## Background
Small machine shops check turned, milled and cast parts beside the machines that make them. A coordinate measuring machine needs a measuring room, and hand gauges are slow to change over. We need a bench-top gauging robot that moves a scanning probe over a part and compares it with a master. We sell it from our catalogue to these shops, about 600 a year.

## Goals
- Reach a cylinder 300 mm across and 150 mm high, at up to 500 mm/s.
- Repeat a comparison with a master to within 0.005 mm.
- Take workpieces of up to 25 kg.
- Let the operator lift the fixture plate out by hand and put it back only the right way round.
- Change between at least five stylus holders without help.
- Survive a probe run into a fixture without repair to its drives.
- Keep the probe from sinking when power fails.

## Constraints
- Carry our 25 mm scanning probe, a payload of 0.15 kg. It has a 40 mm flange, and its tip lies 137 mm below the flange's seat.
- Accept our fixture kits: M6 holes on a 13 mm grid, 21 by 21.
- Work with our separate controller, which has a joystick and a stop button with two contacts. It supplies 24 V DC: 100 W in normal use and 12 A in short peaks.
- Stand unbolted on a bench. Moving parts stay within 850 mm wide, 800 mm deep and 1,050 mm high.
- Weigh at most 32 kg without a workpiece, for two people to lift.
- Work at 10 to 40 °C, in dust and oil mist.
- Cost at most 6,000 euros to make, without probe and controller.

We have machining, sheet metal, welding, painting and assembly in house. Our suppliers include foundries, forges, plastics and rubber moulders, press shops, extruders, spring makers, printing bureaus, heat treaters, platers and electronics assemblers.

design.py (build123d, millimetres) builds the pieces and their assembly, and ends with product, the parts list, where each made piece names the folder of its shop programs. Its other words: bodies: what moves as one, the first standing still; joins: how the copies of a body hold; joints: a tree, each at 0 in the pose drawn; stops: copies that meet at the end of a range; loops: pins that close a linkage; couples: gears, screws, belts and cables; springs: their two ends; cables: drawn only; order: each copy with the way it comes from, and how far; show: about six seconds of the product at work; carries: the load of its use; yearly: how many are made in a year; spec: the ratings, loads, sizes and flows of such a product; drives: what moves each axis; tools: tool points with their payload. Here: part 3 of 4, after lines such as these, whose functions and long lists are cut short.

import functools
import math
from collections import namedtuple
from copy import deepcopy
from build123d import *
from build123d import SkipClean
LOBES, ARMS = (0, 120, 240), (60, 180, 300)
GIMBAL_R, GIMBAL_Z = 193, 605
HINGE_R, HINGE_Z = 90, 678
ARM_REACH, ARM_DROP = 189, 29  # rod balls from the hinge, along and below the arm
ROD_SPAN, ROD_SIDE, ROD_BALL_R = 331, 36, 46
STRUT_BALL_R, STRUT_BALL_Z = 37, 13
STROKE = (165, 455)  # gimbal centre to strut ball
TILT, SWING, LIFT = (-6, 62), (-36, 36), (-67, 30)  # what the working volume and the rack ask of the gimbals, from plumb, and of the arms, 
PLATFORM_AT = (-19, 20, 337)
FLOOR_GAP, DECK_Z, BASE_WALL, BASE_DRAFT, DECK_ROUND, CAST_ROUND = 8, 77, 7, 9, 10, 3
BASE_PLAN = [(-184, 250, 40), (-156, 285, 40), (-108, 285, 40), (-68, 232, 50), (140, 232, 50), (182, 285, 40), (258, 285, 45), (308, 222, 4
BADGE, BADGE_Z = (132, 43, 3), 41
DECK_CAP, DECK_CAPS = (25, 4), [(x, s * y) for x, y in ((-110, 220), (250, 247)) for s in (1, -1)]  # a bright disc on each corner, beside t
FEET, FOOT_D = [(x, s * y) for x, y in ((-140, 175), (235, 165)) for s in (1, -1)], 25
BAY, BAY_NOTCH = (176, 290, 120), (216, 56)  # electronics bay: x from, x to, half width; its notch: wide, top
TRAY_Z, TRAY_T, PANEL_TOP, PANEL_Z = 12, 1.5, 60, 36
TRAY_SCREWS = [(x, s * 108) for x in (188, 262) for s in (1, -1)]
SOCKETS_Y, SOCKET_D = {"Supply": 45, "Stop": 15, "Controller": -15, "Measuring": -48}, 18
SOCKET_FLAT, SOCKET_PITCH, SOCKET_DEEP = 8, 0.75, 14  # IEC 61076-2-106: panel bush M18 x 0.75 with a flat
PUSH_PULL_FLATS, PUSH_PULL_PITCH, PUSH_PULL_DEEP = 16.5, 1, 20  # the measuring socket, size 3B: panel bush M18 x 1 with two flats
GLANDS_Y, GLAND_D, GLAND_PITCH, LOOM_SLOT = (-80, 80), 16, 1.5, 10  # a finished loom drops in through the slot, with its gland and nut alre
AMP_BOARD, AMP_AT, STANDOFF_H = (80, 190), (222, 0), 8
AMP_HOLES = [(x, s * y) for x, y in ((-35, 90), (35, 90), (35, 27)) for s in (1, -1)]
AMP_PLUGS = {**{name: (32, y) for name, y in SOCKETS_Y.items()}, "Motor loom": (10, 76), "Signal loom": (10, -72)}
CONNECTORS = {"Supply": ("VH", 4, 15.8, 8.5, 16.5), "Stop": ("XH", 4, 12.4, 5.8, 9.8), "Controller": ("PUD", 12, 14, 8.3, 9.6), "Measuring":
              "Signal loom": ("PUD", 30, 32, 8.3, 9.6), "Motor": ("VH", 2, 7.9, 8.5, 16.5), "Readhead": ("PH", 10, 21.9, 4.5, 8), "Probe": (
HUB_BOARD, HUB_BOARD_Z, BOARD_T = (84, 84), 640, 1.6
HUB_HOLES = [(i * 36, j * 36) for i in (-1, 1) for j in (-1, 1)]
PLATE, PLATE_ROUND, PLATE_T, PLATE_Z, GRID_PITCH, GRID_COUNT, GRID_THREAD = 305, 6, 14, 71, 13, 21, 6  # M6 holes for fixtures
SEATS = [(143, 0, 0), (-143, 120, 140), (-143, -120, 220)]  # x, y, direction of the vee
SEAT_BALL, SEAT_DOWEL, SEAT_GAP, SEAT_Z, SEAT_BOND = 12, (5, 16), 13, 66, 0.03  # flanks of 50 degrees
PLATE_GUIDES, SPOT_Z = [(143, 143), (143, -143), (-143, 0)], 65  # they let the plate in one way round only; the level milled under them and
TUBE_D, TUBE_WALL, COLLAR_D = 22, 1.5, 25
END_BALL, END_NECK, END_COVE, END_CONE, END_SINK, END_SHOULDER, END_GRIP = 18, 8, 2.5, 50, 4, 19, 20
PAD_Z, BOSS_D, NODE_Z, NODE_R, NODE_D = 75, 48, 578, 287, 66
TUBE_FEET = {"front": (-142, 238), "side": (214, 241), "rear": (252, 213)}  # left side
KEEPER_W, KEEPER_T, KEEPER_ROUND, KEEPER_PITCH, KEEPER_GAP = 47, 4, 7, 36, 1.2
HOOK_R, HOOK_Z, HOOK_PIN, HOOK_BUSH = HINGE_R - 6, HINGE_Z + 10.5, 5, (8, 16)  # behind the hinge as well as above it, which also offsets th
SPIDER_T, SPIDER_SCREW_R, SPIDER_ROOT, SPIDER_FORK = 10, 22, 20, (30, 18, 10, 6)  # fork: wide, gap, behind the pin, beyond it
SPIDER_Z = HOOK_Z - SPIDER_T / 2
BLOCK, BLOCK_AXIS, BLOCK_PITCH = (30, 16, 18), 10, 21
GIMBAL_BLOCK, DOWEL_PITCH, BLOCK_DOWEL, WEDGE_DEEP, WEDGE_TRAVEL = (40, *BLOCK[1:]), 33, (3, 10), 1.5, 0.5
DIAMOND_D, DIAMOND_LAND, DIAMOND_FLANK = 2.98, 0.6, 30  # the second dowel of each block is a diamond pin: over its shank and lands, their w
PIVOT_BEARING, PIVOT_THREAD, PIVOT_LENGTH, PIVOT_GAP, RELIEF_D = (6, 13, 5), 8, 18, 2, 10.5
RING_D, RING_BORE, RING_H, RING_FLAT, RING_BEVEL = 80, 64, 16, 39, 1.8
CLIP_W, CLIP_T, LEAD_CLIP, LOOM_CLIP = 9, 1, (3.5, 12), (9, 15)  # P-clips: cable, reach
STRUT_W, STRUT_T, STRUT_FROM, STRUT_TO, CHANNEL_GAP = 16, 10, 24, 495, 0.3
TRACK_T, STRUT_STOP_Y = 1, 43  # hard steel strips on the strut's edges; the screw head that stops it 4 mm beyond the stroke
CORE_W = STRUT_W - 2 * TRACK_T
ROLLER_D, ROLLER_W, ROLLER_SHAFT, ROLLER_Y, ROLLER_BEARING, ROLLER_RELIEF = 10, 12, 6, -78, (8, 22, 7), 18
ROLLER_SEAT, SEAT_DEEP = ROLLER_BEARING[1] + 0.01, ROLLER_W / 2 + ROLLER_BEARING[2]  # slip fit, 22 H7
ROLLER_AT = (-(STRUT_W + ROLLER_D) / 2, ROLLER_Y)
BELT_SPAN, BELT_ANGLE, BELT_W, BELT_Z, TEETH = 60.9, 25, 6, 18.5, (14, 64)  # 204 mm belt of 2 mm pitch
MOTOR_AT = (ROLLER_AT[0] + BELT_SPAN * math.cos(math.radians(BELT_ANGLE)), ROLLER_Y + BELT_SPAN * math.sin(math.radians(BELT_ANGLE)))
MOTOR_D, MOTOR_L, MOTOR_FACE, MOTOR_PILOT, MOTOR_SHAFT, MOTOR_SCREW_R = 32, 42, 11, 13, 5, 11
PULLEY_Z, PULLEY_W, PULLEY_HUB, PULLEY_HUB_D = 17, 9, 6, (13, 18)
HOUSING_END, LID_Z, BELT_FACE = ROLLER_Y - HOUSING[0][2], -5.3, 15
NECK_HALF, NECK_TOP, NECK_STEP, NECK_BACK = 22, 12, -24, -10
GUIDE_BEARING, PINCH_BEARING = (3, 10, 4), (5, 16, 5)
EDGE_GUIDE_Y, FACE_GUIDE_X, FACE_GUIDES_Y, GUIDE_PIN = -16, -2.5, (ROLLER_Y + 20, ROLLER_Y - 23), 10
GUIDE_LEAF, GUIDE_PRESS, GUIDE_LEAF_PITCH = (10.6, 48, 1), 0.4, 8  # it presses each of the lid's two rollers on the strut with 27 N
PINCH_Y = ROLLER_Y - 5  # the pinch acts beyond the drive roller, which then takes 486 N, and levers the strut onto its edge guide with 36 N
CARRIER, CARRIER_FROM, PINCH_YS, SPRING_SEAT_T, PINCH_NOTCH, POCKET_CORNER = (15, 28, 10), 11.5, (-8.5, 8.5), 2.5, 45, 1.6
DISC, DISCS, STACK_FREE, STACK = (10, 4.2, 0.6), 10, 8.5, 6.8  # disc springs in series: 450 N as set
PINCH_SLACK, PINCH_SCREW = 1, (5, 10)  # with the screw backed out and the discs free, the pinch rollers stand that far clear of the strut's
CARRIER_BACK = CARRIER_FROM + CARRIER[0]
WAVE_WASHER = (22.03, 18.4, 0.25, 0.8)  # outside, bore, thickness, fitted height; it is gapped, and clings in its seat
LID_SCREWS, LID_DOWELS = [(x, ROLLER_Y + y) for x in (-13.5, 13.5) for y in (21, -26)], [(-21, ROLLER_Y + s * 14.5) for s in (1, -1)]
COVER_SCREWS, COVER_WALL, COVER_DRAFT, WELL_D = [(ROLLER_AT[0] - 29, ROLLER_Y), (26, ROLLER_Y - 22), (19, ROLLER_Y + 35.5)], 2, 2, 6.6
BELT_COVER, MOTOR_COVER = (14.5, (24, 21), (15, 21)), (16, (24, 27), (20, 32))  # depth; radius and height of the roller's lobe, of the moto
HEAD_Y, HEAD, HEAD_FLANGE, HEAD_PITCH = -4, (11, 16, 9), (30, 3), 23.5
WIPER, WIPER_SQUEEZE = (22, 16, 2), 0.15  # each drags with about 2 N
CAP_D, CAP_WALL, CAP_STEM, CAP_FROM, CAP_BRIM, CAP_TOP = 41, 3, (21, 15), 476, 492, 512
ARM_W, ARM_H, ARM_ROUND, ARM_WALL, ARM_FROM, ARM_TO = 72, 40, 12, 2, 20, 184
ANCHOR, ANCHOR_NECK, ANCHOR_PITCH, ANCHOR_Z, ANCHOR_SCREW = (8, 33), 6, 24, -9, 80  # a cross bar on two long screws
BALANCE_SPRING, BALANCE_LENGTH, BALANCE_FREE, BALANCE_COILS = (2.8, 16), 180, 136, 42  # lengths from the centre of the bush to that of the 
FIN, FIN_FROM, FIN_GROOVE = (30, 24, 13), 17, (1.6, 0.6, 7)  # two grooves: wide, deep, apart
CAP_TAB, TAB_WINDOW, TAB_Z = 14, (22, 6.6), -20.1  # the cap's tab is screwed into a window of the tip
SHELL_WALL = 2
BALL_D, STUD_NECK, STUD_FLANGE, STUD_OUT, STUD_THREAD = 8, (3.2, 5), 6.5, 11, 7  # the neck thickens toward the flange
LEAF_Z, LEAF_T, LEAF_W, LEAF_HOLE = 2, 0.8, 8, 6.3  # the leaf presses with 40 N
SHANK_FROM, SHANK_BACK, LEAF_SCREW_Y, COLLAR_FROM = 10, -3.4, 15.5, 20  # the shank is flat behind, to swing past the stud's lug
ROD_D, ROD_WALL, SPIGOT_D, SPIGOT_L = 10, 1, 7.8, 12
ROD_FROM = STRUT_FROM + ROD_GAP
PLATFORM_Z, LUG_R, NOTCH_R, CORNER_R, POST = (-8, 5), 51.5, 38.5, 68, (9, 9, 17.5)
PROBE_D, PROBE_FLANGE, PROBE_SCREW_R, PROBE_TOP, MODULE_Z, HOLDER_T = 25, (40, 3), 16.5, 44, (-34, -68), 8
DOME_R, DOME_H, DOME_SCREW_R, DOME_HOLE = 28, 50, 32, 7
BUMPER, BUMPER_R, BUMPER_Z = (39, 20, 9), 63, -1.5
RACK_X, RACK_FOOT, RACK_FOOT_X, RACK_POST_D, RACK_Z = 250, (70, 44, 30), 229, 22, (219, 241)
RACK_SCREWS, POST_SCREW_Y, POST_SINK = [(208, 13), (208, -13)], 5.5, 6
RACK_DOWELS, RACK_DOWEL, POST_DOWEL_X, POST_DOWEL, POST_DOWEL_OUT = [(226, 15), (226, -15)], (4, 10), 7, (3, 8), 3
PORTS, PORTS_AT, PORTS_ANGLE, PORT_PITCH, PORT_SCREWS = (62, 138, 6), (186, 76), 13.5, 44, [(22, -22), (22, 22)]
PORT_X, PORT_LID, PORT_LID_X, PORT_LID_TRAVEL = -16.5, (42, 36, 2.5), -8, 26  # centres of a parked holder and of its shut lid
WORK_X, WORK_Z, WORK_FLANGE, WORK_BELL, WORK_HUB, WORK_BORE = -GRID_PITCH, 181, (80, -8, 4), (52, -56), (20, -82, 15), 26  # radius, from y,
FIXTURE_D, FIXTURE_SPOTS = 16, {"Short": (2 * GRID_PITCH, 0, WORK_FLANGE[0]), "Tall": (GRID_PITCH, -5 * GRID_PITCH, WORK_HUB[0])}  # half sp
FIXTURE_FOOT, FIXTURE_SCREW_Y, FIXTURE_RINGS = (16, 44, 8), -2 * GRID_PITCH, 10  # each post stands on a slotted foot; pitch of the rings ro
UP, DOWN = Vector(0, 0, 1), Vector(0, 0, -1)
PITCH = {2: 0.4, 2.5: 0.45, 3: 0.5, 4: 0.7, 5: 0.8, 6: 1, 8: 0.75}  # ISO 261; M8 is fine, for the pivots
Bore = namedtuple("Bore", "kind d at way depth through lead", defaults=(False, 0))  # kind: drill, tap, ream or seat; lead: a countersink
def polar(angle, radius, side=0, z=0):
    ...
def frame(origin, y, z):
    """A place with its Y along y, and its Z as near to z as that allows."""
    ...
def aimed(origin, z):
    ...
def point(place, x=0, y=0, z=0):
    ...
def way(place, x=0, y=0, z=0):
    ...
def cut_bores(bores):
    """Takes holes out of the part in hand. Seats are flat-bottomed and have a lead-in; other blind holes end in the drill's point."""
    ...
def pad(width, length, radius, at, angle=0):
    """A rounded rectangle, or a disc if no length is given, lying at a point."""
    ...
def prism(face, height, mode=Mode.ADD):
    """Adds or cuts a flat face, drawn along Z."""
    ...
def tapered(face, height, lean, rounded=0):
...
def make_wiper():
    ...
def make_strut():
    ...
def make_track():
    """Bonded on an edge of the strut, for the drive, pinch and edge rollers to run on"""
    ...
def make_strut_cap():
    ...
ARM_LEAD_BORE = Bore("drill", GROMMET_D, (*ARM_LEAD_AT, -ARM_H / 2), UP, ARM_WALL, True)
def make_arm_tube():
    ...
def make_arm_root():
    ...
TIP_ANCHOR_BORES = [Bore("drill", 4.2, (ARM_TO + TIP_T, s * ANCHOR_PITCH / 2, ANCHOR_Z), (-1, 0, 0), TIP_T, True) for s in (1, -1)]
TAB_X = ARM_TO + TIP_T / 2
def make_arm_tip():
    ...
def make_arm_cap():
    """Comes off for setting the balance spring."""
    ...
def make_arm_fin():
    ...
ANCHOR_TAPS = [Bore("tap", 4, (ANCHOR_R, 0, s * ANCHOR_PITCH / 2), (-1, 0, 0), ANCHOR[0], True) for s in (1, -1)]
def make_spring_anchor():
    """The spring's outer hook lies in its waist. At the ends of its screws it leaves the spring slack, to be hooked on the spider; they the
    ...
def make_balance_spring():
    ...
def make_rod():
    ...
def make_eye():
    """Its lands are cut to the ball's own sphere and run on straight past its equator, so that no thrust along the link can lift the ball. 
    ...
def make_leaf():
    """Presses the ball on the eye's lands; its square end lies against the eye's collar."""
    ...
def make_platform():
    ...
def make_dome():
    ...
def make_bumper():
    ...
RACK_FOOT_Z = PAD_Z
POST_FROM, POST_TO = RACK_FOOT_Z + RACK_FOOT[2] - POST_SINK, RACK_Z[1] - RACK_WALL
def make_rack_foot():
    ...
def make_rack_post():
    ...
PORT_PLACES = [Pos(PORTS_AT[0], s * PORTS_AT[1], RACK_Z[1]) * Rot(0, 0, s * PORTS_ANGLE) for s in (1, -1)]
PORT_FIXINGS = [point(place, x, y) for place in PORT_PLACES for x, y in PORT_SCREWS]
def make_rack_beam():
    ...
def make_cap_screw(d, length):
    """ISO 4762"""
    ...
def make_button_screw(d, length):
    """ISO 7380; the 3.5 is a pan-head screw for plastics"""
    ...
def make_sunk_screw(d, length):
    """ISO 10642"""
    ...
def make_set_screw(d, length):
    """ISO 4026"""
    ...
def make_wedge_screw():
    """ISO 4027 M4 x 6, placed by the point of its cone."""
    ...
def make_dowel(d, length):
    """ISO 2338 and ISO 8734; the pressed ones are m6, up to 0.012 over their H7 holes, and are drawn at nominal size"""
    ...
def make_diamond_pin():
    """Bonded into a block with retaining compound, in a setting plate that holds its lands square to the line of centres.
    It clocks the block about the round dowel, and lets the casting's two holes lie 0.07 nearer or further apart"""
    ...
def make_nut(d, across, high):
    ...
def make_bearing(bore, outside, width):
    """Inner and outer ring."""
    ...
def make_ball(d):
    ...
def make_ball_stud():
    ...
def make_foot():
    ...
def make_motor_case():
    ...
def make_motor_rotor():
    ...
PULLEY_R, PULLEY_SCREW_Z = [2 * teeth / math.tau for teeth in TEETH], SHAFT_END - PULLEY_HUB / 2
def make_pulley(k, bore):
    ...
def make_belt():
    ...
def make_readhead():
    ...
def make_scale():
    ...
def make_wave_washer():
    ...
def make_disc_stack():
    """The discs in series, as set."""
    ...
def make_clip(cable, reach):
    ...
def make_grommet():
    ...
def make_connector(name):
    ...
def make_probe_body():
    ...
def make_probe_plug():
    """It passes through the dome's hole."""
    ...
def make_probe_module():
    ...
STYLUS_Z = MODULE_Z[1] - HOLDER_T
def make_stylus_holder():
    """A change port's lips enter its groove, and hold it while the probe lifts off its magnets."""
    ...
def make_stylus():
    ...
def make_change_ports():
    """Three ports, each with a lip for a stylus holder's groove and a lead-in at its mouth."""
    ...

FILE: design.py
def make_port_lid():
    """The probe pushes it back on its way in, and a spring inside the unit shuts it over the parked holder."""
    with BuildPart() as part:
        prism(pad(*PORT_LID[:2], 3, (0, 0, 0)), PORT_LID[2])
    return part.part


def fixture_height(kind):
    """From a post's foot to the centre of its ball."""
    half, y, radius = FIXTURE_SPOTS[kind]
    return WORK_Z - math.sqrt((radius + FIXTURE_D / 2) ** 2 - half**2) - PLATE_Z - PLATE_T - FIXTURE_FOOT[2]


FIXTURE_STUD = FIXTURE_FOOT[2] - 1


def make_fixture_post(kind):
    r, high = FIXTURE_D / 2, fixture_height(kind)
    rings = [(r - deep, z + up) for z in range(FIXTURE_RINGS, int(high) - 2, FIXTURE_RINGS) for deep, up in ((0, -0.8), (0.8, 0), (0, 0.8))]
    return make_turned([(0, -FIXTURE_STUD), (3, -FIXTURE_STUD), (3, 0), (r, 0), *rings, (r, high), (0, high + r, -r)])


def make_fixture_foot():
    wide, long, high = FIXTURE_FOOT
    with BuildPart() as part:
        with BuildSketch():
            with Locations((0, (wide - long) / 2)):
                RectangleRounded(wide, long, 3)
            Circle(GRID_THREAD / 2, mode=Mode.SUBTRACT)
            with Locations((0, FIXTURE_SCREW_Y + 3)):
                SlotCenterToCenter(GRID_PITCH, 6.6, rotation=90, mode=Mode.SUBTRACT)
        extrude(amount=high)
    return part.part


def make_workpiece():
    (rim, front, back), (bell, bell_end), (hub, hub_from, hub_to), bore = WORK_FLANGE, WORK_BELL, WORK_HUB, WORK_BORE / 2
    with BuildPart() as part:
        turned([(bore, hub_from), (hub, hub_from), (hub, bell_end), (bell, front - 12, -40), (bell, front - 4), (bell + 4, front - 4), (bell + 4, front), (rim, front), (rim, back), (hub, back), (hub, hub_to), (bore, hub_to),
                (bore, front), (bell - 9, front), (bore, bell_end + 8, 42)])
        with GridLocations(0, 2 * bell, 1, 2):
            add(tapered(pad(64, 50, 10, (0, 0, front - 40)), 36, 0.5), mode=Mode.SUBTRACT)
        cut_bores([Bore("drill", 14, (-bell - 1, 0, front - 20), (1, 0, 0), 2 * bell + 2, True)])
    return part.part


def make_tie(held, lead):
    """A tie round a tube and the lead beside it."""
    centre = (held + lead) / 2 + 1
    with BuildPart() as part:
        with BuildSketch():
            Circle(held / 2 + 1)
            with Locations((0, centre)):
                Circle(lead / 2 + 1.2)
                Circle(lead / 2 + 0.2, mode=Mode.SUBTRACT)
            Circle(held / 2, mode=Mode.SUBTRACT)
        extrude(amount=2, both=True)
    return part.part


def make_socket():
    """IEC 61076-2-106: the plug's ring goes on M16 x 0.75, and the flat on the M18 x 0.75 bush keeps the socket from turning."""
    with BuildPart() as part:
        turned([(0, -SOCKET_DEEP), (SOCKET_D / 2, -SOCKET_DEEP), (SOCKET_D / 2, 0), (10, 0), (10, 2), (8, 2), (8, 11), (6.5, 11), (6.5, 4), (0, 4)])
        prism(pad(SOCKET_D, SOCKET_D, 0, (0, SOCKET_FLAT + SOCKET_D / 2, 0)), -SOCKET_DEEP, Mode.SUBTRACT)
    return part.part

def make_measuring_socket():
    """Push-pull, size 3B: the plug latches in its bore, and the two flats on its M18 x 1 bush keep it from turning."""
    with BuildPart() as part:
        turned([(0, -PUSH_PULL_DEEP), (SOCKET_D / 2, -PUSH_PULL_DEEP), (SOCKET_D / 2, 0), (11, 0), (11, 1), (10, 2), (7.3, 2), (7.3, -13), (0, -13)])
        for s in (1, -1):
            prism(pad(SOCKET_D, SOCKET_D, 0, (0, s * (PUSH_PULL_FLATS + SOCKET_D) / 2, 0)), -PUSH_PULL_DEEP, Mode.SUBTRACT)
    return part.part


def make_gland():
    with BuildPart() as part:
        turned([(5, -8), (GLAND_D / 2, -8), (GLAND_D / 2, 0), (10, 0), (10, 16), (7, 21), (5, 21)])
    return part.part


# ---- The pose ----

PLATFORM = Pos(*PLATFORM_AT)
GIMBALS = [polar(a, GIMBAL_R, 0, GIMBAL_Z) for a in LOBES]
STRUT_BALLS = [PLATFORM.position + polar(a, STRUT_BALL_R, 0, STRUT_BALL_Z) for a in LOBES]
DRIVES = [frame(g, g - b, polar(a, 0, -1)) for a, g, b in zip(LOBES, GIMBALS, STRUT_BALLS)]
STRUTS = [frame(b, g - b, polar(a, 0, -1)) for a, g, b in zip(LOBES, GIMBALS, STRUT_BALLS)]
RINGS = [frame(g, polar(a, 0, 1), way(d, 1).cross(polar(a, 0, 1))) for a, g, d in zip(LOBES, GIMBALS, DRIVES)]


def arm_lift(angle, platform):
    """How far an arm stands above level, in degrees, when its rods reach the platform."""
    seen = Vector(platform).rotate(Axis.Z, -angle)
    out, up, arm = seen.X + ROD_BALL_R - HINGE_R, seen.Z - HINGE_Z, math.hypot(ARM_REACH, ARM_DROP)
    span = math.hypot(out, up)
    return math.degrees(math.atan2(up, out) + math.acos((arm**2 + span**2 + seen.Y**2 - ROD_SPAN**2) / (2 * arm * span)) + math.atan2(ARM_DROP, ARM_REACH))


def strut_lengths(platform):
    return [(g - Vector(platform) - polar(a, STRUT_BALL_R, 0, STRUT_BALL_Z)).length for a, g in zip(LOBES, GIMBALS)]


ARM_PLACES = [Rot(0, 0, a) * Pos(HINGE_R, 0, HINGE_Z) * Rot(0, -arm_lift(a, PLATFORM_AT), 0) for a in ARMS]
RODS = [(point(arm, ARM_REACH, s * ROD_SIDE, -ARM_DROP), PLATFORM.position + polar(a, ROD_BALL_R, s * ROD_SIDE), polar(a, 0, s)) for a, arm in zip(ARMS, ARM_PLACES) for s in (-1, 1)]  # upper ball, lower ball, outward
EYES = [*(frame(top, low - top, out) for top, low, out in RODS), *(frame(low, top - low, out) for top, low, out in RODS), *STRUTS]
STUDS = [*(aimed(top, out) for top, low, out in RODS), *(aimed(low, out) for top, low, out in RODS), *(aimed(b, polar(a, 0, -1)) for a, b in zip(LOBES, STRUT_BALLS))]
HOOKS = [polar(a, HOOK_R, 0, HOOK_Z) for a in ARMS]


def anchor_place(arm, hook):
    """Each arm's anchor is screwed out until its spring has the fitted length."""
    seen = point(arm.inverse(), *hook)
    return arm * Pos(seen.X + math.sqrt(BALANCE_LENGTH**2 - (ANCHOR_Z - seen.Z) ** 2), 0, ANCHOR_Z) * Rot(90, 0, 0)


ANCHORS = [anchor_place(arm, hook) for arm, hook in zip(ARM_PLACES, HOOKS)]
BALANCES = [(hook, anchor.position) for hook, anchor in zip(HOOKS, ANCHORS)]


def opposed(place, direction, half):
    """Two places on a pivot's axis, each with its Z outward."""
    return [place * aimed(Vector(direction) * s * half, Vector(direction) * s) for s in (-1, 1)]


PIVOTS = [*(p for d in DRIVES for p in opposed(d, (1, 0, 0), NECK_HALF)), *(p for r in RINGS for p in opposed(r, (0, 1, 0), RING_FLAT)), *(p for a in ARM_PLACES for p in opposed(a, (0, 1, 0), ARM_W / 2))]
FACE_GUIDES = [Pos(FACE_GUIDE_X, y, s * FACE_GUIDE_Z) * Rot(0, 90, 0) for s in (1, -1) for y in FACE_GUIDES_Y]
GUIDES = [*FACE_GUIDES, Pos(*EDGE_GUIDE)]
FLIP = Rot(180, 0, 0)
BLOCK_SCREWS = [b * Pos(s * BLOCK_PITCH / 2, 0, BLOCK[2]) for b in (*GIMBAL_BLOCKS, *HINGE_BLOCKS) for s in (-1, 1)]
FIXTURES = [Pos(WORK_X + s * half, y, PLATE_Z + PLATE_T) for half, y, radius in FIXTURE_SPOTS.values() for s in (-1, 1)]
SOCKETS, GLANDS = ([frame((BAY[1], y, PANEL_Z), UP, (1, 0, 0)) for y in ys] for ys in (SOCKETS_Y.values(), GLANDS_Y))
AMP_PLACE = Pos(*AMP_AT, TRAY_Z - TRAY_T + STANDOFF_H)
AMP_CONNECTORS = {name: AMP_PLACE * Pos(x, y, BOARD_T) for name, (x, y) in AMP_PLUGS.items()}
HUB_CONNECTORS = {name: Pos(at) * FLIP for name, at in HUB_PLUGS.items()}
PORT_LIDS = [place * Pos(PORT_LID_X, k * PORT_PITCH, PORTS[2]) for place in PORT_PLACES for k in (-1, 0, 1)]
HUB_BOARD_PLACE = Pos(0, 0, HUB_BOARD_Z) * FLIP
LOOM_D, PROBE_LEAD_D, TIE_SHARES, ROD_TIE_SHARES = LOOM_CLIP[0], 3, (0.245, 0.27, 0.5, 0.525, 0.735, 0.76), (0.14, 0.35, 0.8)
LOOM_TIES = [Location(Plane(foot + (head - foot) * share, x_dir=polar(s * 30, 1).cross(head - foot), z_dir=head - foot)) for (kind, foot, head), s in zip(TUBES[4:], (1, -1)) for share in TIE_SHARES]
ROD_TIES = [Location(Plane(top + (low - top) * share, x_dir=polar(ARMS[2], 1).cross(top - low), z_dir=low - top)) for top, low, out in RODS[5:] for share in ROD_TIE_SHARES]

if __name__ == "__main__":
    front_tube, side_tube, rear_tube, tube_foot, tube_head, keeper = make_front_tube(), make_side_tube(), make_rear_tube(), make_tube_foot(), make_tube_head(), make_keeper()
    block, pivot_screw, ring, chassis, lid, roller = make_pivot_block(), make_pivot_screw(), make_gimbal_ring(), make_drive_chassis(), make_drive_lid(), make_drive_roller()
    carrier, pinch_spring, spring_seat, belt_cover, motor_cover, wiper = make_pinch_carrier(), make_disc_stack(), make_spring_seat(), make_belt_cover(), make_motor_cover(), make_wiper()
    strut, strut_cap, arm_tube, arm_root, arm_tip, arm_cap, arm_fin = make_strut(), make_strut_cap(), make_arm_tube(), make_arm_root(), make_arm_tip(), make_arm_cap(), make_arm_fin()
    rod, eye, leaf, bumper, balance_spring, stud = make_rod(), make_eye(), make_leaf(), make_bumper(), make_balance_spring(), make_ball_stud()
    (pivot_inner, pivot_outer), (guide_inner, guide_outer), (pinch_inner, pinch_outer) = make_bearing(*PIVOT_BEARING), make_bearing(*GUIDE_BEARING), make_bearing(*PINCH_BEARING)
    motor_case, motor_rotor, motor_pulley, roller_pulley, belt = make_motor_case(), make_motor_rotor(), make_pulley(0, MOTOR_SHAFT), make_pulley(1, ROLLER_SHAFT), make_belt()
    readhead, tape, anchor, ports, foot, ball, socket, gland = make_readhead(), make_scale(), make_spring_anchor(), make_change_ports(), make_foot(), make_ball(SEAT_BALL), make_socket(), make_gland()
    loom_tie, rod_tie, pulley_screw, pinch_screw = make_tie(TUBE_D, LOOM_D), make_tie(ROD_D, PROBE_LEAD_D), make_set_screw(3, 4), make_set_screw(*PINCH_SCREW)
    panel_nut, gland_nut, standoff, grommet = make_nut(SOCKET_D, 22, 3), make_nut(GLAND_D, 20, 3), make_coil(0.6, 4.2, STANDOFF_H), make_grommet()
    gimbal_block, gimbal_pin, wedge_screw, guide_leaf, wave_washer, track = make_gimbal_block(), make_gimbal_pin(), make_wedge_screw(), make_guide_leaf(), make_wave_washer(), make_track()
    plate_guide, diamond_pin, fixture_foot, port_lid, connector = make_plate_guide(), make_diamond_pin(), make_fixture_foot(), make_port_lid(), {name: make_connector(name) for name in CONNECTORS}
    (roller_inner, roller_outer), head_keeper, deck_cap, deck_screw = make_bearing(*ROLLER_BEARING), make_head_keeper(), make_deck_cap(), make_sunk_screw(4, 10)
    hook_bush, hook_pins = make_coil((HOOK_BUSH[0] - HOOK_PIN - 0.04) / 2, *HOOK_BUSH), [aimed(hook, polar(a, 0, 1)) for a, hook in zip(ARMS, HOOKS)]
    tube_places = [aimed(foot_ball + (head - foot_ball).normalized() * END_SHOULDER, head - foot_ball) for kind, foot_ball, head in TUBES]
    motors, rollers = [d * Pos(*MOTOR_AT) * Rot(0, 0, BELT_ANGLE) for d in DRIVES], [d * Pos(*ROLLER_AT) for d in DRIVES]
    pinch_line = [d * Pos(0, PINCH_Y) * Rot(0, 90, 0) for d in DRIVES]
    assembly = Compound(children=[
        Pos(0, 0, 0) * make_base(),  # Base-1
        *[Pos(x, y, FLOOR_GAP) * foot for x, y in FEET],  # Foot
        Pos(BASE_PLAN[0][0], 0, FLOOR_GAP) * Rot(0, BASE_DRAFT, 0) * frame((0, 0, BADGE_Z - FLOOR_GAP), UP, (-1, 0, 0)) * make_badge(),  # Badge-1
        *[Pos(x, y, PAD_Z) * deck_cap for x, y in DECK_CAPS],  # Deck cap
        *[Pos(x, y, PAD_Z + DECK_CAP[1]) * deck_screw for x, y in DECK_CAPS],  # Deck screw
        *[p * Rot(0, 90, 0) * Pos(0, 0, -SEAT_DOWEL[1] / 2) * make_dowel(*SEAT_DOWEL) for p in SEAT_DOWELS],  # Seat dowel
        *[Pos(x, y, SPOT_Z) * plate_guide for x, y in PLATE_GUIDES],  # Plate guide
        Pos(0, 0, PLATE_Z) * make_fixture_plate(),  # Fixture plate-1
        *[Pos(x, y, SEAT_BALL_Z) * ball for x, y, a in SEATS],  # Seat ball
        *[p * fixture_foot for p in FIXTURES],  # Fixture foot
        *[p * Pos(0, FIXTURE_SCREW_Y, FIXTURE_FOOT[2]) * make_cap_screw(6, 20) for p in FIXTURES],  # Fixture screw
        *[p * Pos(0, 0, FIXTURE_FOOT[2]) * make_fixture_post("Short") for p in FIXTURES[:2]],  # Short post
        *[p * Pos(0, 0, FIXTURE_FOOT[2]) * make_fixture_post("Tall") for p in FIXTURES[2:]],  # Tall post
        Pos(WORK_X, 0, WORK_Z) * Rot(-90, 0, 0) * make_workpiece(),  # Workpiece-1
        Pos(0, 0, 0) * make_tray(),  # Tray-1
        *[Pos(x, y, TRAY_Z - TRAY_T) * FLIP * make_button_screw(4, 10) for x, y in TRAY_SCREWS],  # Tray screw
        *[Pos(x, y, TRAY_Z - TRAY_T) * standoff for x, y in AMP_POSTS],  # Standoff
        AMP_PLACE * make_amplifier_board(),  # Amplifier board-1
        HUB_BOARD_PLACE * make_junction_board(),  # Junction board-1
        *[AMP_PLACE * Pos(x, y, BOARD_T) * make_button_screw(3, 8) for x, y in AMP_HOLES],  # Board screw
        *[HUB_BOARD_PLACE * Pos(x, y, BOARD_T) * make_button_screw(3, 8) for x, y in HUB_HOLES],  # Board screw
        AMP_CONNECTORS["Supply"] * connector["Supply"],  # Supply connector-1
        AMP_CONNECTORS["Stop"] * connector["Stop"],  # Stop connector-1
        AMP_CONNECTORS["Controller"] * connector["Controller"],  # Controller connector-1
        AMP_CONNECTORS["Measuring"] * connector["Measuring"],  # Measuring connector-1
        *[places["Motor loom"] * connector["Motor loom"] for places in (AMP_CONNECTORS, HUB_CONNECTORS)],  # Motor loom connector
        *[places["Signal loom"] * connector["Signal loom"] for places in (AMP_CONNECTORS, HUB_CONNECTORS)],  # Signal loom connector
        *[HUB_CONNECTORS[f"Motor {n}"] * connector["Motor"] for n in (1, 2, 3)],  # Motor connector
        *[HUB_CONNECTORS[f"Readhead {n}"] * connector["Readhead"] for n in (1, 2, 3)],  # Readhead connector
        HUB_CONNECTORS["Probe"] * connector["Probe"],  # Probe connector-1
        SOCKETS[0] * socket,  # Supply socket-1
        SOCKETS[1] * socket,  # Stop socket-1
        SOCKETS[2] * socket,  # Controller socket-1
        SOCKETS[3] * make_measuring_socket(),  # Measuring socket-1
        *[p * gland for p in GLANDS],  # Gland
        *[p * Pos(0, 0, -TRAY_T - 3) * panel_nut for p in SOCKETS[:3]],  # Panel nut
        SOCKETS[3] * Pos(0, 0, -TRAY_T - 3) * make_nut(SOCKET_D, 22, 3),  # Measuring nut-1
        *[p * Pos(0, 0, -TRAY_T - 3) * gland_nut for p in GLANDS],  # Gland nut
        *[p * front_tube for p in tube_places[:2]],  # Front tube
        *[p * side_tube for p in tube_places[2:4]],  # Side tube
        *[p * rear_tube for p in tube_places[4:]],  # Rear tube
        *[aimed(low, high - low) * tube_foot for kind, low, high in TUBES],  # Tube foot
        *[aimed(high, low - high) * tube_head for kind, low, high in TUBES],  # Tube head
        *[k * Pos(0, 0, KEEPER_GAP) * keeper for k in FOOT_KEEPERS],  # Keeper
        *[k * Pos(0, 0, KEEPER_GAP) * head_keeper for k in HEAD_KEEPERS],  # Head keeper
        *[p * Pos(0, 0, KEEPER_GAP + KEEPER_T) * make_button_screw(4, 12) for p in (*FOOT_SCREWS, *HEAD_KEEPER_SCREWS)],  # Keeper screw
        Pos(0, 0, 0) * make_top_casting(),  # Top casting-1
        Pos(0, 0, SPIDER_Z) * make_spring_spider(),  # Spring spider-1
        *[Pos(polar(a, SPIDER_SCREW_R, 0, SPIDER_Z + SPIDER_T)) * make_button_screw(5, 20) for a in LOBES],  # Spider screw
        *[p * Pos(0, 0, -SPIDER_FORK[0] / 2) * make_dowel(HOOK_PIN, SPIDER_FORK[0]) for p in hook_pins],  # Hook pin
        *[p * Pos(0, 0, -HOOK_BUSH[1] / 2) * hook_bush for p in hook_pins],  # Hook bush
        *[p * loom_tie for p in LOOM_TIES],  # Loom tie
        *[b * block for b in HINGE_BLOCKS],  # Pivot block
        *[b * gimbal_block for b in GIMBAL_BLOCKS],  # Gimbal block
        *[p * Pos(0, 0, -BLOCK_DOWEL[1] / 2) * make_dowel(*BLOCK_DOWEL) for p in BLOCK_DOWELS[::2]],  # Block dowel
        *[p * diamond_pin for p in BLOCK_DOWELS[1::2]],  # Diamond pin
        *[b * Pos(0, 0, BLOCK_AXIS + PIN_R - WEDGE_DEEP + WEDGE_TRAVEL) * wedge_screw for b in GIMBAL_BLOCKS],  # Wedge screw
        *[p * make_button_screw(4, 25) for p in BLOCK_SCREWS],  # Block screw
        *[p * make_clip(*LEAD_CLIP) for p in LEAD_CLIPS],  # Lead clip
        *[p * make_clip(*LOOM_CLIP) for p in LOOM_CLIPS],  # Loom clip
        *[p * Pos(0, 0, CLIP_T) * make_button_screw(4, 8) for p in (*LEAD_CLIPS, *LOOM_CLIPS)],  # Clip screw
        *[p * pivot_screw for p in (*PIVOTS[:6], *PIVOTS[12:])],  # Pivot screw
        *[p * gimbal_pin for p in PIVOTS[6:12]],  # Gimbal pin
        *[p * Pos(0, 0, -PIVOT_BEARING[2]) * pivot_inner for p in PIVOTS],  # Pivot bearing inner
        *[p * Pos(0, 0, -PIVOT_BEARING[2]) * pivot_outer for p in PIVOTS],  # Pivot bearing outer
        *[p * ring for p in RINGS],  # Gimbal ring
        *[d * chassis for d in DRIVES],  # Drive chassis
        *[d * lid for d in DRIVES],  # Drive lid
        *[d * Pos(x, y, LID_Z - 5) * make_dowel(3, 10) for d in DRIVES for x, y in LID_DOWELS],  # Lid dowel
        *[d * Pos(x, y, LID_BACK) * FLIP * make_cap_screw(3, 12) for d in DRIVES for x, y in LID_SCREWS],  # Lid screw
        *[d * Pos(0, 0, LID_BACK - GUIDE_LEAF[2]) * guide_leaf for d in DRIVES],  # Guide leaf
        *[d * Pos(x, y, LID_BACK - GUIDE_LEAF[2]) * FLIP * make_button_screw(3, 6) for d in DRIVES for x, y in GUIDE_LEAF_SCREWS],  # Guide screw
        *[p * Pos(0, 0, LID_SEAT_Z) * wave_washer for p in rollers],  # Wave washer
        *[p * roller for p in rollers],  # Drive roller
        *[p * Pos(0, 0, z) * roller_inner for p in rollers for z in (SEAT_FROM, -SEAT_DEEP)],  # Roller bearing inner
        *[p * Pos(0, 0, z) * roller_outer for p in rollers for z in (SEAT_FROM, -SEAT_DEEP)],  # Roller bearing outer
        *[d * g * Pos(0, 0, -GUIDE_PIN / 2) * make_dowel(GUIDE_BEARING[0], GUIDE_PIN) for d in DRIVES for g in FACE_GUIDES],  # Face guide pin
        *[d * Pos(*EDGE_GUIDE, -3) * make_dowel(GUIDE_BEARING[0] - 0.02, 16) for d in DRIVES],  # Edge guide pin
        *[d * g * Pos(0, 0, -GUIDE_BEARING[2] / 2) * guide_inner for d in DRIVES for g in GUIDES],  # Guide inner
        *[d * g * Pos(0, 0, -GUIDE_BEARING[2] / 2) * guide_outer for d in DRIVES for g in GUIDES],  # Guide roller
        *[d * Pos(0, PINCH_Y) * carrier for d in DRIVES],  # Pinch carrier
        *[d * Pos(PINCH_X, PINCH_Y + y, -CARRIER[2] / 2) * make_dowel(PINCH_BEARING[0], CARRIER[2]) for d in DRIVES for y in PINCH_YS],  # Pinch pin
        *[d * Pos(PINCH_X, PINCH_Y + y, -PINCH_BEARING[2] / 2) * pinch_inner for d in DRIVES for y in PINCH_YS],  # Pinch inner
        *[d * Pos(PINCH_X, PINCH_Y + y, -PINCH_BEARING[2] / 2) * pinch_outer for d in DRIVES for y in PINCH_YS],  # Pinch roller
        *[p * Pos(0, 0, CARRIER_BACK) * pinch_spring for p in pinch_line],  # Pinch spring
        *[p * Pos(0, 0, CARRIER_BACK + STACK) * spring_seat for p in pinch_line],  # Spring seat
        *[p * Pos(0, 0, CARRIER_BACK + STACK + SPRING_SEAT_T + PINCH_SCREW[1]) * pinch_screw for p in pinch_line],  # Pinch screw
        *[p * motor_case for p in motors],  # Motor case
        *[p * motor_rotor for p in motors],  # Motor rotor
        *[d * Pos(p.X, p.Y, BELT_FACE) * make_button_screw(3, 8) for d in DRIVES for p in MOTOR_SCREWS],  # Motor screw
        *[p * motor_pulley for p in motors],  # Motor pulley
        *[p * roller_pulley for p in rollers],  # Roller pulley
        *[p * aimed((d / 2 - FLAT_DEEP + 4, 0, PULLEY_SCREW_Z), (1, 0, 0)) * pulley_screw for places, d in ((motors, MOTOR_SHAFT), (rollers, ROLLER_SHAFT)) for p in places],  # Pulley screw
        *[d * belt for d in DRIVES],  # Belt
        *[d * readhead for d in DRIVES],  # Readhead
        *[d * Pos(x, y, BELT_FACE + HEAD_FLANGE[1]) * make_cap_screw(2, 6) for d in DRIVES for x, y in HEAD_SCREWS],  # Readhead screw
        *[d * Pos(0, 0, BELT_FACE) * belt_cover for d in DRIVES],  # Belt cover
        *[d * Pos(0, 0, LID_Z) * motor_cover for d in DRIVES],  # Motor cover
        *[d * Pos(x, y) * face * make_cap_screw(3, 8) for d in DRIVES for face in (Pos(0, 0, BELT_FACE + COVER_WALL), Pos(0, 0, LID_Z - COVER_WALL) * FLIP) for x, y in COVER_SCREWS],  # Cover screw
        *[d * Pos(0, y) * Rot(-90, 0, 0) * wiper for d in DRIVES for y in (NECK_TOP, HOUSING_END - WIPER[2])],  # Wiper
        *[p * strut for p in STRUTS],  # Strut
        *[p * tape for p in STRUTS],  # Scale
        *[p * Pos(s * CORE_W / 2, 0) * Rot(0, s * 90, 0) * track for p in STRUTS for s in (-1, 1)],  # Track
        *[p * Pos(0, STRUT_STOP_Y, STRUT_T / 2) * make_cap_screw(3, 8) for p in STRUTS],  # Stop screw
        *[p * Pos(0, CAP_BRIM) * Rot(-90, 0, 0) * strut_cap for p in STRUTS],  # Strut cap
        *[p * Pos(0, STRUT_TO + 3) * Rot(-90, 0, 0) * make_button_screw(4, 10) for p in STRUTS],  # Cap screw
        *[p * arm_tube for p in ARM_PLACES],  # Arm tube
        *[p * arm_root for p in ARM_PLACES],  # Arm root
        *[p * arm_tip for p in ARM_PLACES],  # Arm tip
        *[p * arm_cap for p in ARM_PLACES],  # Arm cap
        *[p * Pos(TAB_X, 0, TAB_Z - SHELL_WALL - 0.15) * FLIP * make_button_screw(3, 8) for p in ARM_PLACES],  # Tab screw
        *[p * grommet for p in (*(d * Pos(*MOTOR_AT, LID_Z - MOTOR_COVER[2][1]) for d in DRIVES), ARM_PLACES[2] * Pos(ARM_LEAD_BORE.at))],  # Grommet
        *[p * Pos(FIN_FROM, 0, ARM_H / 2) * arm_fin for p in ARM_PLACES],  # Arm fin
        *[p * anchor for p in ANCHORS],  # Spring anchor
        *[p * Pos(bore.at) * Rot(0, 90, 0) * make_cap_screw(4, ANCHOR_SCREW) for p in ARM_PLACES for bore in TIP_ANCHOR_BORES],  # Anchor screw
        *[frame(a, UP.cross(b - a), b - a) * balance_spring for a, b in BALANCES],  # Balance spring
        *[aimed(top + (low - top).normalized() * ROD_FROM, low - top) * rod for top, low, out in RODS],  # Rod
        *[p * eye for p in EYES],  # Eye
        *[p * Pos(0, 0, LEAF_Z) * leaf for p in EYES],  # Leaf
        *[p * Pos(0, LEAF_SCREW_Y, LEAF_Z + LEAF_T) * make_button_screw(2.5, 6) for p in EYES],  # Leaf screw
        *[p * stud for p in STUDS],  # Ball stud
        *[p * rod_tie for p in ROD_TIES],  # Rod tie
        PLATFORM * make_platform(),  # Platform-1
        *[PLATFORM * frame(polar(a, BUMPER_R, 0, BUMPER_Z), UP, polar(a, 1)) * bumper for a in LOBES],  # Bumper
        PLATFORM * make_probe_body(),  # Probe body-1
        PLATFORM * Pos(0, 0, PROBE_TOP) * make_probe_plug(),  # Probe plug-1
        *[PLATFORM * Pos(polar(a, PROBE_SCREW_R, 0, PLATFORM_Z[1] + PROBE_FLANGE[1])) * make_cap_screw(2.5, 8) for a in LOBES],  # Probe screw
        PLATFORM * make_probe_module(),  # Probe module-1
        PLATFORM * make_stylus_holder(),  # Stylus holder-1

        PLATFORM * make_stylus(),  # Stylus-1
        PLATFORM * Pos(0, 0, PLATFORM_Z[1]) * make_dome(),  # Dome-1
        *[PLATFORM * Pos(polar(a, DOME_SCREW_R, 0, PLATFORM_Z[1] + SHELL_WALL)) * make_button_screw(2.5, 6) for a in ARMS],  # Dome screw
        Pos(RACK_FOOT_X, 0, RACK_FOOT_Z) * make_rack_foot(),  # Rack foot-1
        *[Pos(x, y, RACK_FOOT_Z + 15) * make_cap_screw(6, 25) for x, y in RACK_SCREWS],  # Rack screw
        *[Pos(x, y, RACK_FOOT_Z - RACK_DOWEL[1] / 2) * make_dowel(*RACK_DOWEL) for x, y in RACK_DOWELS],  # Rack dowel
        *[Pos(RACK_X + s * POST_DOWEL_X, 0, z) * make_dowel(*POST_DOWEL) for z in (POST_FROM - POST_DOWEL_OUT, POST_TO + POST_DOWEL_OUT - POST_DOWEL[1]) for s in (1, -1)],  # Post dowel
        Pos(RACK_X, 0, POST_FROM) * make_rack_post(),  # Rack post-1
        *[Pos(RACK_X, s * POST_SCREW_Y, RACK_FOOT_Z + 14) * FLIP * make_cap_screw(4, 20) for s in (1, -1)],  # Post screw
        Pos(0, 0, RACK_Z[0]) * make_rack_beam(),  # Rack beam-1
        *[Pos(RACK_X, s * POST_SCREW_Y, RACK_Z[1]) * make_button_screw(4, 12) for s in (1, -1)],  # Beam screw
        *[p * ports for p in PORT_PLACES],  # Change ports
        *[p * port_lid for p in PORT_LIDS],  # Port lid
        *[Pos(p + UP * PORTS[2]) * make_button_screw(3.5, 13) for p in PORT_FIXINGS],  # Port screw
    ])


# ---- The product ----

def copies(name, *numbers):
    return [f"{name}-{n}" for n in numbers]


def share(name, k, count=1, after=0):
    """The k-th set of count copies, beginning after so many."""
    return copies(name, *range(after + k * count + 1, after + (k + 1) * count + 1))


def each(k, *names):
    return [f"{name}-{k + 1}" for name in names]


def made(folder, material, finish, **more):
    return {"folder": folder, "material": material, "finish": finish, **more}


def thread(d, start, end, male=False, pitch=None):
    return {"male": male, "d": d, "pitch": pitch or PITCH[d], "from": list(start), "to": list(end)}


def tapped(bores):
    return [thread(b.d, b.at, Vector(b.at) + Vector(b.way) * b.depth) for b in bores if b.kind == "tap"]


def put(names, direction, travel):
    return {"put": names, "from": list(Vector(direction).normalized()), "travel": travel}


def group(name, steps, direction, travel):
    return [{"group": name, "steps": steps}, put(["@" + name], direction, travel)]


def pivot_bearing(n):
    return [f"Pivot bearing inner-{n}", f"Pivot bearing outer-{n}"]


def block_pins(k):
    return each(k, "Block dowel", "Diamond pin")


def tube_name(k):
    return f"{TUBES[k][0].capitalize()} tube-{k % 2 + 1}"


ALUMINIUM, ANODISED, CAST_BLACK, BLACK, ORANGE = "aluminium 6061-T6", "#1c1c1e anodised aluminium", "#2e2f31 paint", "#1c1c1e plastic", "#f0701e plastic"
MOTOR, PROBE = "DC servo motor 3242, 24 V 26 W, 41 mNm", "SP25M scanning probe kit: body, module and stylus holder on magnetic mounts; +12 V, -12 V and +5 V, 0.1 A"
CHANGER = "triple stylus change port for 25 mm holders, with sprung sliding lids"
PIECES = {
    "Base": made("base", "aluminium A356", CAST_BLACK),
    "Top casting": made("top_casting", "aluminium A356", CAST_BLACK),
    "Badge": made("badge", "ABS", BLACK),
    "Fixture plate": made("fixture_plate", ALUMINIUM, "#8f8d84 anodised aluminium"),
    "Plate guide": made("plate_guide", "stainless steel 303", "stainless steel"),
    "Tray": made("tray", "aluminium 5052-H32", "aluminium"),
    "Amplifier board": made("amplifier_board", "FR4", "green plastic"),
    "Junction board": made("junction_board", "FR4", "green plastic"),
    **{f"{kind.capitalize()} tube": made(f"{kind}_tube", "mild steel S235", "black paint") for kind in TUBE_FEET},
    "Tube foot": made("tube_foot", "free-cutting steel 11SMnPb30", "blackened steel"),
    "Tube head": made("tube_head", "free-cutting steel 11SMnPb30", "blackened steel"),
    "Keeper": made("keeper", "stainless steel 420", "stainless steel"),
    "Head keeper": made("head_keeper", "stainless steel 420", "blackened steel"),
    "Deck cap": made("deck_cap", "stainless steel 304", "stainless steel"),
    "Spring spider": made("spring_spider", ALUMINIUM, ANODISED),
    "Pivot block": made("pivot_block", ALUMINIUM, ANODISED, threads=tapped(BLOCK_BORES)),
    "Pivot screw": made("pivot_screw", "stainless steel 303", "stainless steel", threads=[thread(PIVOT_THREAD, (0, 0, 2), (0, 0, PIVOT_LENGTH), True)]),
    "Gimbal block": made("gimbal_block", ALUMINIUM, ANODISED, threads=tapped(GIMBAL_BLOCK_BORES)),
    "Gimbal pin": made("gimbal_pin", "stainless steel 303", "stainless steel"),
    "Gimbal ring": made("gimbal_ring", ALUMINIUM, "aluminium", threads=tapped(RING_TAPS)),
    "Drive chassis": made("drive_chassis", ALUMINIUM, ANODISED),
    "Drive lid": made("drive_lid", ALUMINIUM, "aluminium"),
    "Guide leaf": made("guide_leaf", "stainless spring steel 301", "stainless steel", flexible=True),
    "Drive roller": made("drive_roller", "bearing steel 100Cr6", "steel"),
    "Pinch carrier": made("pinch_carrier", ALUMINIUM, "aluminium"),
    "Spring seat": made("spring_seat", "brass C360", "brass"),
    "Belt cover": made("belt_cover", "ABS", BLACK),
    "Motor cover": made("motor_cover", "ABS", BLACK),
    "Wiper": made("wiper", "felt", "black felt"),
    "Strut": made("strut", "aluminium 7075-T6", "#8c8d8f anodised aluminium"),
    "Track": made("track", "stainless spring steel 301", "stainless steel"),
    "Strut cap": made("strut_cap", "TPU", ORANGE),
    "Arm tube": made("arm_tube", "aluminium 6063-T6", CAST_BLACK),
    "Arm root": made("arm_root", ALUMINIUM, ANODISED),
    "Arm tip": made("arm_tip", ALUMINIUM, "aluminium"),
    "Arm cap": made("arm_cap", "ABS", ORANGE),
    "Arm fin": made("arm_fin", "ABS", ORANGE),
    "Balance spring": made("balance_spring", "spring steel", "steel"),
    "Spring anchor": made("spring_anchor", "free-cutting steel 11SMnPb30", "blackened steel", threads=tapped(ANCHOR_TAPS)),
    "Rod": made("rod", ALUMINIUM, ANODISED),
    "Eye": made("eye", "phosphor bronze", "nickel"),
    "Leaf": made("leaf", "stainless spring steel 301", "stainless steel", flexible=True),
    "Platform": made("platform", ALUMINIUM, "#55565a anodised aluminium"),
    "Bumper": made("bumper", "ABS", ORANGE),
    "Dome": made("dome", "ABS", BLACK),
    "Rack foot": made("rack_foot", ALUMINIUM, ANODISED),
    "Rack post": made("rack_post", ALUMINIUM, ANODISED),
    "Rack beam": made("rack_beam", "PA6-GF30", "#38393b plastic"),
    **{name: {"bought": size} for name, size in {
        "Tab screw": "ISO7380 M3x8", "Seat ball": "BALL 12", "Tray screw": "ISO7380 M4x10", "Standoff": "STANDOFF M3x8", "Board screw": "ISO7380 M3x8", "Keeper screw": "ISO7380 M4x12",
        "Spider screw": "ISO7380 M5x20", "Block screw": "ISO7380 M4x25", "Pivot bearing inner": "BEARING 686", "Pivot bearing outer": "BEARING 686", "Roller bearing inner": "BEARING 608",
        "Roller bearing outer": "BEARING 608", "Guide inner": "BEARING 623", "Guide roller": "BEARING 623", "Pinch inner": "BEARING 625", "Pinch roller": "BEARING 625", "Lid dowel": "ISO2338 3x10",
        "Lid screw": "ISO4762 M3x12", "Face guide pin": "ISO2338 3x10", "Edge guide pin": "ISO2338 3x16", "Pinch pin": "ISO2338 5x10", "Pinch screw": "ISO4026 M5x10", "Motor screw": "ISO7380 M3x8",
        "Pulley screw": "ISO4026 M3x4", "Readhead screw": "ISO4762 M2x6", "Cover screw": "ISO4762 M3x8", "Cap screw": "ISO7380 M4x10", "Leaf screw": "ISO7380 M2.5x6",
        "Probe screw": "ISO4762 M2.5x8", "Dome screw": "ISO7380 M2.5x6", "Rack screw": "ISO4762 M6x25", "Post screw": "ISO4762 M4x20", "Beam screw": "ISO7380 M4x12", "Port screw": "TAPPING 3.5x13",
        "Fixture screw": "ISO4762 M6x20", "Hook pin": "ISO2338 5x30", "Block dowel": "ISO2338 3x10", "Clip screw": "ISO7380 M4x8", "Guide screw": "ISO7380 M3x6", "Stop screw": "ISO4762 M3x8",
        "Rack dowel": "ISO2338 4x10", "Post dowel": "ISO2338 3x8", "Deck screw": "ISO10642 M4x10"}.items()},
    "Seat dowel": {"bought": "hardened dowel pin 5 x 16 to ISO 8734, 60 HRC", "finish": "steel", "material": "steel", "grams": 2.5},
    "Diamond pin": {"bought": f"hardened diamond locating pin 3 x 10, ground to {DIAMOND_D}, lands {DIAMOND_LAND} wide", "finish": "steel", "material": "steel", "grams": 0.4},
    "Pinch spring": {"bought": f"stack of {DISCS} disc springs 10 x 4.2 x 0.6 in series, {STACK_FREE} free, 450 N at {STACK}", "finish": "blackened steel", "material": "spring steel", "grams": 3},
    "Wave washer": {"bought": f"gapped wave washer for a 608 bearing, 1.6 free, 30 N at {WAVE_WASHER[3]}", "finish": "blackened steel", "material": "spring steel", "flexible": True},
    "Wedge screw": {"bought": "cone-point set screw M4 x 6 to ISO 4027", "finish": "blackened steel", "material": "steel", "grams": 0.4, "threads": [thread(4, (0, 0, 2), (0, 0, 6.2), True)]},
    "Hook bush": {"bought": "oil-filled bronze bush 5 x 8 x 16 to ISO 2795", "finish": "bronze", "material": "sintered bronze", "grams": 3.5},
    **{f"{name} connector": {"bought": f"JST {series} header and plug, keyed, {poles} poles", "finish": "white plastic", "material": "PA6"} for name, (series, poles, *size) in CONNECTORS.items()},
    **{f"{name} clip": {"bought": f"nylon P-clip for M4, {d} mm cable", "finish": BLACK, "material": "PA6", "grams": 0.5} for name, (d, reach) in (("Lead", LEAD_CLIP), ("Loom", LOOM_CLIP))},
    "Grommet": {"bought": "slit rubber grommet for a 14 mm hole in 2 mm sheet, 3.5 mm cable", "finish": "black rubber", "material": "rubber", "grams": 1},
    "Foot": {"bought": "rubber bumper foot 25 x 8 with M6 stud", "finish": "black rubber", "material": "rubber", "grams": 9, "threads": [thread(6, (0, 0, 0), (0, 0, 10), True)]},
    **{f"{name} socket": {"bought": f"M16 circular panel socket with M18 x 0.75 bush, keyed, {rating}", "finish": "nickel", "material": "brass", "grams": 18, "threads": [thread(SOCKET_D, (0, 0, 0), (0, 0, -SOCKET_DEEP), True, SOCKET_PITCH)]}
       for name, rating in (("Supply", "6 poles of 5 A, three to each side of 24 V"), ("Stop", "4 poles, 24 V 5 A"), ("Controller", "12 poles, 3 A"))},
    "Measuring socket": {"bought": "push-pull panel socket size 3B with M18 x 1 bush, keyed, 30 poles, 1 A, screened", "finish": "chrome", "material": "brass", "grams": 22,
                         "threads": [thread(SOCKET_D, (0, 0, 0), (0, 0, -PUSH_PULL_DEEP), True, PUSH_PULL_PITCH)]},
    "Measuring nut": {"bought": "socket's panel nut M18 x 1", "finish": "nickel", "material": "brass", "grams": 4, "threads": [thread(SOCKET_D, (0, 0, 0), (0, 0, 3), False, PUSH_PULL_PITCH)]},
    "Gland": {"bought": "cable gland M16 for 5 to 10 mm", "finish": BLACK, "material": "PA6", "grams": 6, "threads": [thread(GLAND_D, (0, 0, 0), (0, 0, -8), True, GLAND_PITCH)]},
    "Panel nut": {"bought": "socket's panel nut M18 x 0.75", "finish": "nickel", "material": "brass", "grams": 4, "threads": [thread(SOCKET_D, (0, 0, 0), (0, 0, 3), False, SOCKET_PITCH)]},
    "Gland nut": {"bought": "gland lock nut M16 x 1.5", "finish": "nickel", "material": "brass", "grams": 4, "threads": [thread(GLAND_D, (0, 0, 0), (0, 0, 3), False, GLAND_PITCH)]},
    "Loom tie": {"bought": "double-loop cable tie 4 mm", "finish": BLACK, "material": "PA6", "grams": 1, "flexible": True},
    "Rod tie": {"bought": "double-loop cable tie 4 mm, short", "finish": BLACK, "material": "PA6", "grams": 0.3, "flexible": True},
    "Motor case": {"bought": MOTOR, "finish": "black paint", "material": "steel", "grams": 125, "threads": [thread(3, (0, s * MOTOR_SCREW_R, MOTOR_FACE), (0, s * MOTOR_SCREW_R, MOTOR_FACE - 5)) for s in (1, -1)]},
    "Motor rotor": {"bought": MOTOR, "finish": "steel", "material": "steel", "grams": 50},
    **{f"{name} pulley": {"bought": f"GT2 timing pulley, {teeth} teeth, bore {bore}", "finish": "aluminium", "material": "aluminium", "grams": grams, "threads": [thread(3, (hub / 2, 0, PULLEY_SCREW_Z), (bore / 2, 0, PULLEY_SCREW_Z))]}
       for name, teeth, bore, hub, grams in zip(("Motor", "Roller"), TEETH, (MOTOR_SHAFT, ROLLER_SHAFT), PULLEY_HUB_D, (4, 35))},
    "Belt": {"bought": "GT2 timing belt 204 x 6", "finish": "black rubber", "material": "rubber", "grams": 2},
    "Readhead": {"bought": "optical linear encoder readhead, 0.2 um, RS-422 pairs and two limit outputs, 5 V 0.1 A", "finish": "nickel", "material": "zinc", "grams": 8},
    "Scale": {"bought": "gold-plated steel tape scale, 20 um pitch, with reference mark and a limit mark at each end, self-adhesive", "finish": "gold", "material": "steel", "grams": 4},
    "Anchor screw": {"bought": f"socket cap screw M4 x {ANCHOR_SCREW}, threaded to the head", "finish": "steel", "material": "steel", "grams": 7, "threads": [thread(4, (0, 0, 0), (0, 0, -ANCHOR_SCREW), True)]},
    "Ball stud": {"bought": "precision ball stud 8 mm grade 10, M4, taper neck, hardened", "finish": "chrome", "material": "steel", "grams": 3.5, "threads": [thread(4, (0, 0, -STUD_OUT), (0, 0, -STUD_OUT - STUD_THREAD), True)]},
    "Probe body": {"bought": PROBE, "finish": "#77736c anodised aluminium", "material": "aluminium", "grams": 65},
    "Probe plug": {"bought": "push-pull micro plug, keyed, 8 poles", "finish": "nickel", "material": "brass", "grams": 2},
    "Probe module": {"bought": PROBE, "finish": "stainless steel", "material": "aluminium", "grams": 35},
    "Stylus holder": {"bought": PROBE, "finish": "stainless steel", "material": "aluminium", "grams": 5, "threads": [thread(3, (0, 0, STYLUS_Z), (0, 0, STYLUS_Z + 5))]},
    "Stylus": {"bought": "M3 stylus with 5 mm ruby ball", "finish": "steel", "material": "steel", "grams": 3, "threads": [thread(3, (0, 0, STYLUS_Z), (0, 0, STYLUS_Z + 3.5), True)]},
    "Workpiece": {"bought": "differential case", "finish": "#54484a paint", "material": "cast iron", "prop": True},
    **{f"{kind} post": {"bought": f"ball-topped fixture post M6, {kind.lower()}", "finish": ANODISED, "material": "aluminium", "threads": [thread(6, (0, 0, 0), (0, 0, -FIXTURE_STUD), True)]} for kind in FIXTURE_SPOTS},
    "Fixture foot": {"bought": "slotted foot for an M6 fixture post", "finish": ANODISED, "material": "aluminium", "threads": [thread(6, (0, 0, 0), (0, 0, FIXTURE_FOOT[2]))]},
    "Change ports": {"bought": CHANGER, "finish": "#38393b plastic", "material": "PA6", "grams": 75},
    "Port lid": {"bought": CHANGER, "finish": "#38393b plastic", "material": "PA6", "grams": 5},
}

BODIES, JOINTS, STOPS, LOOPS, COUPLES, JOINS, LOCKED = {"frame": ["Base-1"]}, [], [], [], [], [], []
OVERRUN = (STRUT_STOP_Y + 5.5 / 2 + WIPER[2] - HOUSING_END, CAP_FROM - NECK_TOP - WIPER[2])  # where the stop screw's head and the cap meet the wipers


def joint(name, kind, on, at, axis, moves=None, **more):
    JOINTS.append({"name": name, "type": kind, "on": on, "moves": moves or name, "at": list(at), "axis": list(Vector(axis).normalized()), **more})


def from_pose(ends, drawn):
    return [round(end - drawn, 1) for end in ends]


for k, (place, length) in enumerate(zip(DRIVES, strut_lengths(PLATFORM_AT))):
    n, along = k + 1, way(Rot(0, 0, -LOBES[k]) * place, y=1)
    BODIES[f"ring {n}"] = [f"Gimbal ring-{n}", *share("Pivot screw", k, 2), *share("Pivot bearing inner", k, 2), *share("Pivot bearing outer", k, 2, 6)]
    BODIES[f"drive {n}"] = [*each(k, "Drive chassis", "Drive lid", "Pinch carrier", "Pinch spring", "Spring seat", "Pinch screw", "Motor case", "Belt", "Readhead", "Belt cover", "Motor cover", "Guide leaf", "Wave washer", "Edge guide pin", "Grommet"),
                            *(c for name, count in (("Pivot bearing outer", 2), ("Lid dowel", 2), ("Pinch pin", 2), ("Pinch inner", 2), ("Lid screw", 4), ("Roller bearing outer", 2), ("Face guide pin", 4), ("Guide screw", 2), ("Guide inner", len(GUIDES)),
                                                    ("Motor screw", 2), ("Readhead screw", 2), ("Cover screw", 6), ("Wiper", 2)) for c in share(name, k, count))]
    BODIES[f"strut {n}"] = [*each(k, "Strut", "Scale", "Strut cap", "Cap screw", "Stop screw"), *share("Track", k, 2), *each(k + 12, "Eye", "Leaf", "Leaf screw")]
    BODIES[f"roller {n}"] = [*each(k, "Drive roller", "Roller pulley"), f"Pulley screw-{n + 3}", *share("Roller bearing inner", k, 2)]
    BODIES[f"motor {n}"] = each(k, "Motor rotor", "Motor pulley", "Pulley screw")
    BODIES[f"arm {n}"] = [*each(k, "Arm tube", "Arm root", "Arm tip", "Arm cap", "Tab screw", "Arm fin", "Spring anchor", "Balance spring"), *share("Anchor screw", k, 2), *["Grommet-4"] * (k == 2), *share("Pivot bearing outer", k, 2, 12), *share("Ball stud", k, 2)]
    joint(f"tilt {n}", "hinge", "frame", GIMBALS[k], way(RINGS[k], y=1), f"ring {n}", range=from_pose(TILT, math.degrees(math.atan2(along.X, along.Z))))
    joint(f"swing {n}", "hinge", f"ring {n}", GIMBALS[k], way(place, 1), f"drive {n}", range=from_pose(SWING, -math.degrees(math.asin(along.Y))))
    joint(f"strut {n}", "slide", f"drive {n}", GIMBALS[k], way(place, y=-1), range=from_pose(STROKE, length))  # its ends are reached only along with the others, as the controller keeps the tip in the working volume and the rack
    STOPS += [{"joint": f"strut {n}", "at": at, "between": [f"{name}-{n}", wiper]} for at, name, wiper in zip(from_pose(OVERRUN, length), ("Stop screw", "Strut cap"), copies("Wiper", 2 * n, 2 * n - 1))]
    joint(f"roller {n}", "hinge", f"drive {n}", point(place, *ROLLER_AT), way(place, z=1))
    joint(f"motor {n}", "hinge", f"drive {n}", point(place, *MOTOR_AT), way(place, z=1))
    joint(f"arm {n}", "hinge", "frame", ARM_PLACES[k].position, way(ARM_PLACES[k], y=-1), range=from_pose(LIFT, arm_lift(ARMS[k], PLATFORM_AT)))
    COUPLES += [{"follows": f"roller {n}", "drive": f"strut {n}", "between": [f"Drive roller-{n}", f"Track-{2 * n - 1}"], "friction": True},
                {"follows": f"motor {n}", "drive": f"roller {n}", "between": each(k, "Motor pulley", "Roller pulley"), "belt": f"Belt-{n}"}]
    for name, copy, at in [*((f"pinch {j}", f"Pinch roller-{j}", Pos(PINCH_X, PINCH_Y + y)) for j, y in enumerate(PINCH_YS, 2 * k + 1)), *((f"guide {j}", f"Guide roller-{j}", g) for j, g in enumerate(GUIDES, len(GUIDES) * k + 1))]:
        BODIES[name] = [copy]
        joint(name, "hinge", f"drive {n}", (place * at).position, way(place * at, z=1))
        COUPLES.append({"follows": name, "drive": f"strut {n}", "between": [copy, f"Strut-{n}" if at.position.Z else f"Track-{2 * n}"], "friction": True})
    JOINS += [*([c, f"Drive chassis-{n}", "press"] for c in (*share("Lid dowel", k, 2), *share("Pivot bearing outer", k, 2))),
              *([c, f"Drive roller-{n}", "press"] for c in share("Roller bearing inner", k, 2)),
              *([a, b, "press"] for a, b in zip(share("Guide inner", k, len(GUIDES)), share("Face guide pin", k, 4))),
              *([f"Edge guide pin-{n}", c, "glue"] for c in (f"Guide inner-{len(GUIDES) * n}", f"Drive chassis-{n}")),
              *([c, f"Drive chassis-{n}", "glue"] for c in share("Face guide pin", 2 * k, 2)), *([c, f"Strut-{n}", "glue"] for c in share("Track", k, 2)),
              [*each(k, "Wave washer", "Drive lid"), "press"], [*each(k, "Balance spring", "Spring anchor"), "linked"], [f"Hook pin-{n}", "Spring spider-1", "press"], [f"Plate guide-{n}", "Base-1", "press"],
              *([pin, c, "press"] for pin, inner in zip(share("Pinch pin", k, 2), share("Pinch inner", k, 2)) for c in (inner, f"Pinch carrier-{n}")),
              *([c, f"Drive chassis-{n}", "glue"] for c in share("Wiper", k, 2)),
              *([c, f"Gimbal ring-{n}", "press"] for c in share("Pivot bearing outer", k, 2, 6)), *([c, f"Arm root-{n}", "press"] for c in share("Pivot bearing outer", k, 2, 12)),
              [*each(k, "Scale", "Strut"), "glue"], [f"Eye-{n + 12}", f"Strut-{n}", "glue"], [f"Bumper-{n}", "Platform-1", "glue"],
              *([*each(k, a, b), "glue"] for a, b in (("Arm root", "Arm tube"), ("Arm tip", "Arm tube"), ("Arm fin", "Arm tube"))),
              [f"Seat ball-{n}", "Fixture plate-1", "glue"], *([f"Seat ball-{n}", c, "rests"] for c in share("Seat dowel", k, 2))]
    LOCKED += [*((c, f"Gimbal ring-{n}") for c in share("Pivot screw", k, 2)), *((c, f"Arm tip-{n}") for c in share("Ball stud", k, 2)), each(k, "Pinch screw", "Drive chassis"), each(k, "Cap screw", "Strut"), each(k, "Stop screw", "Strut"),
               each(k, "Pulley screw", "Motor pulley"), (f"Pulley screw-{n + 3}", f"Roller pulley-{n}"), *((c, f"Spring anchor-{n}") for c in share("Anchor screw", k, 2))]
    if k:
        LOOPS.append({"between": [f"strut {n}", "platform"], "type": "ball", "at": list(STRUT_BALLS[k]), "axis": list(way(STRUTS[k], z=1))})
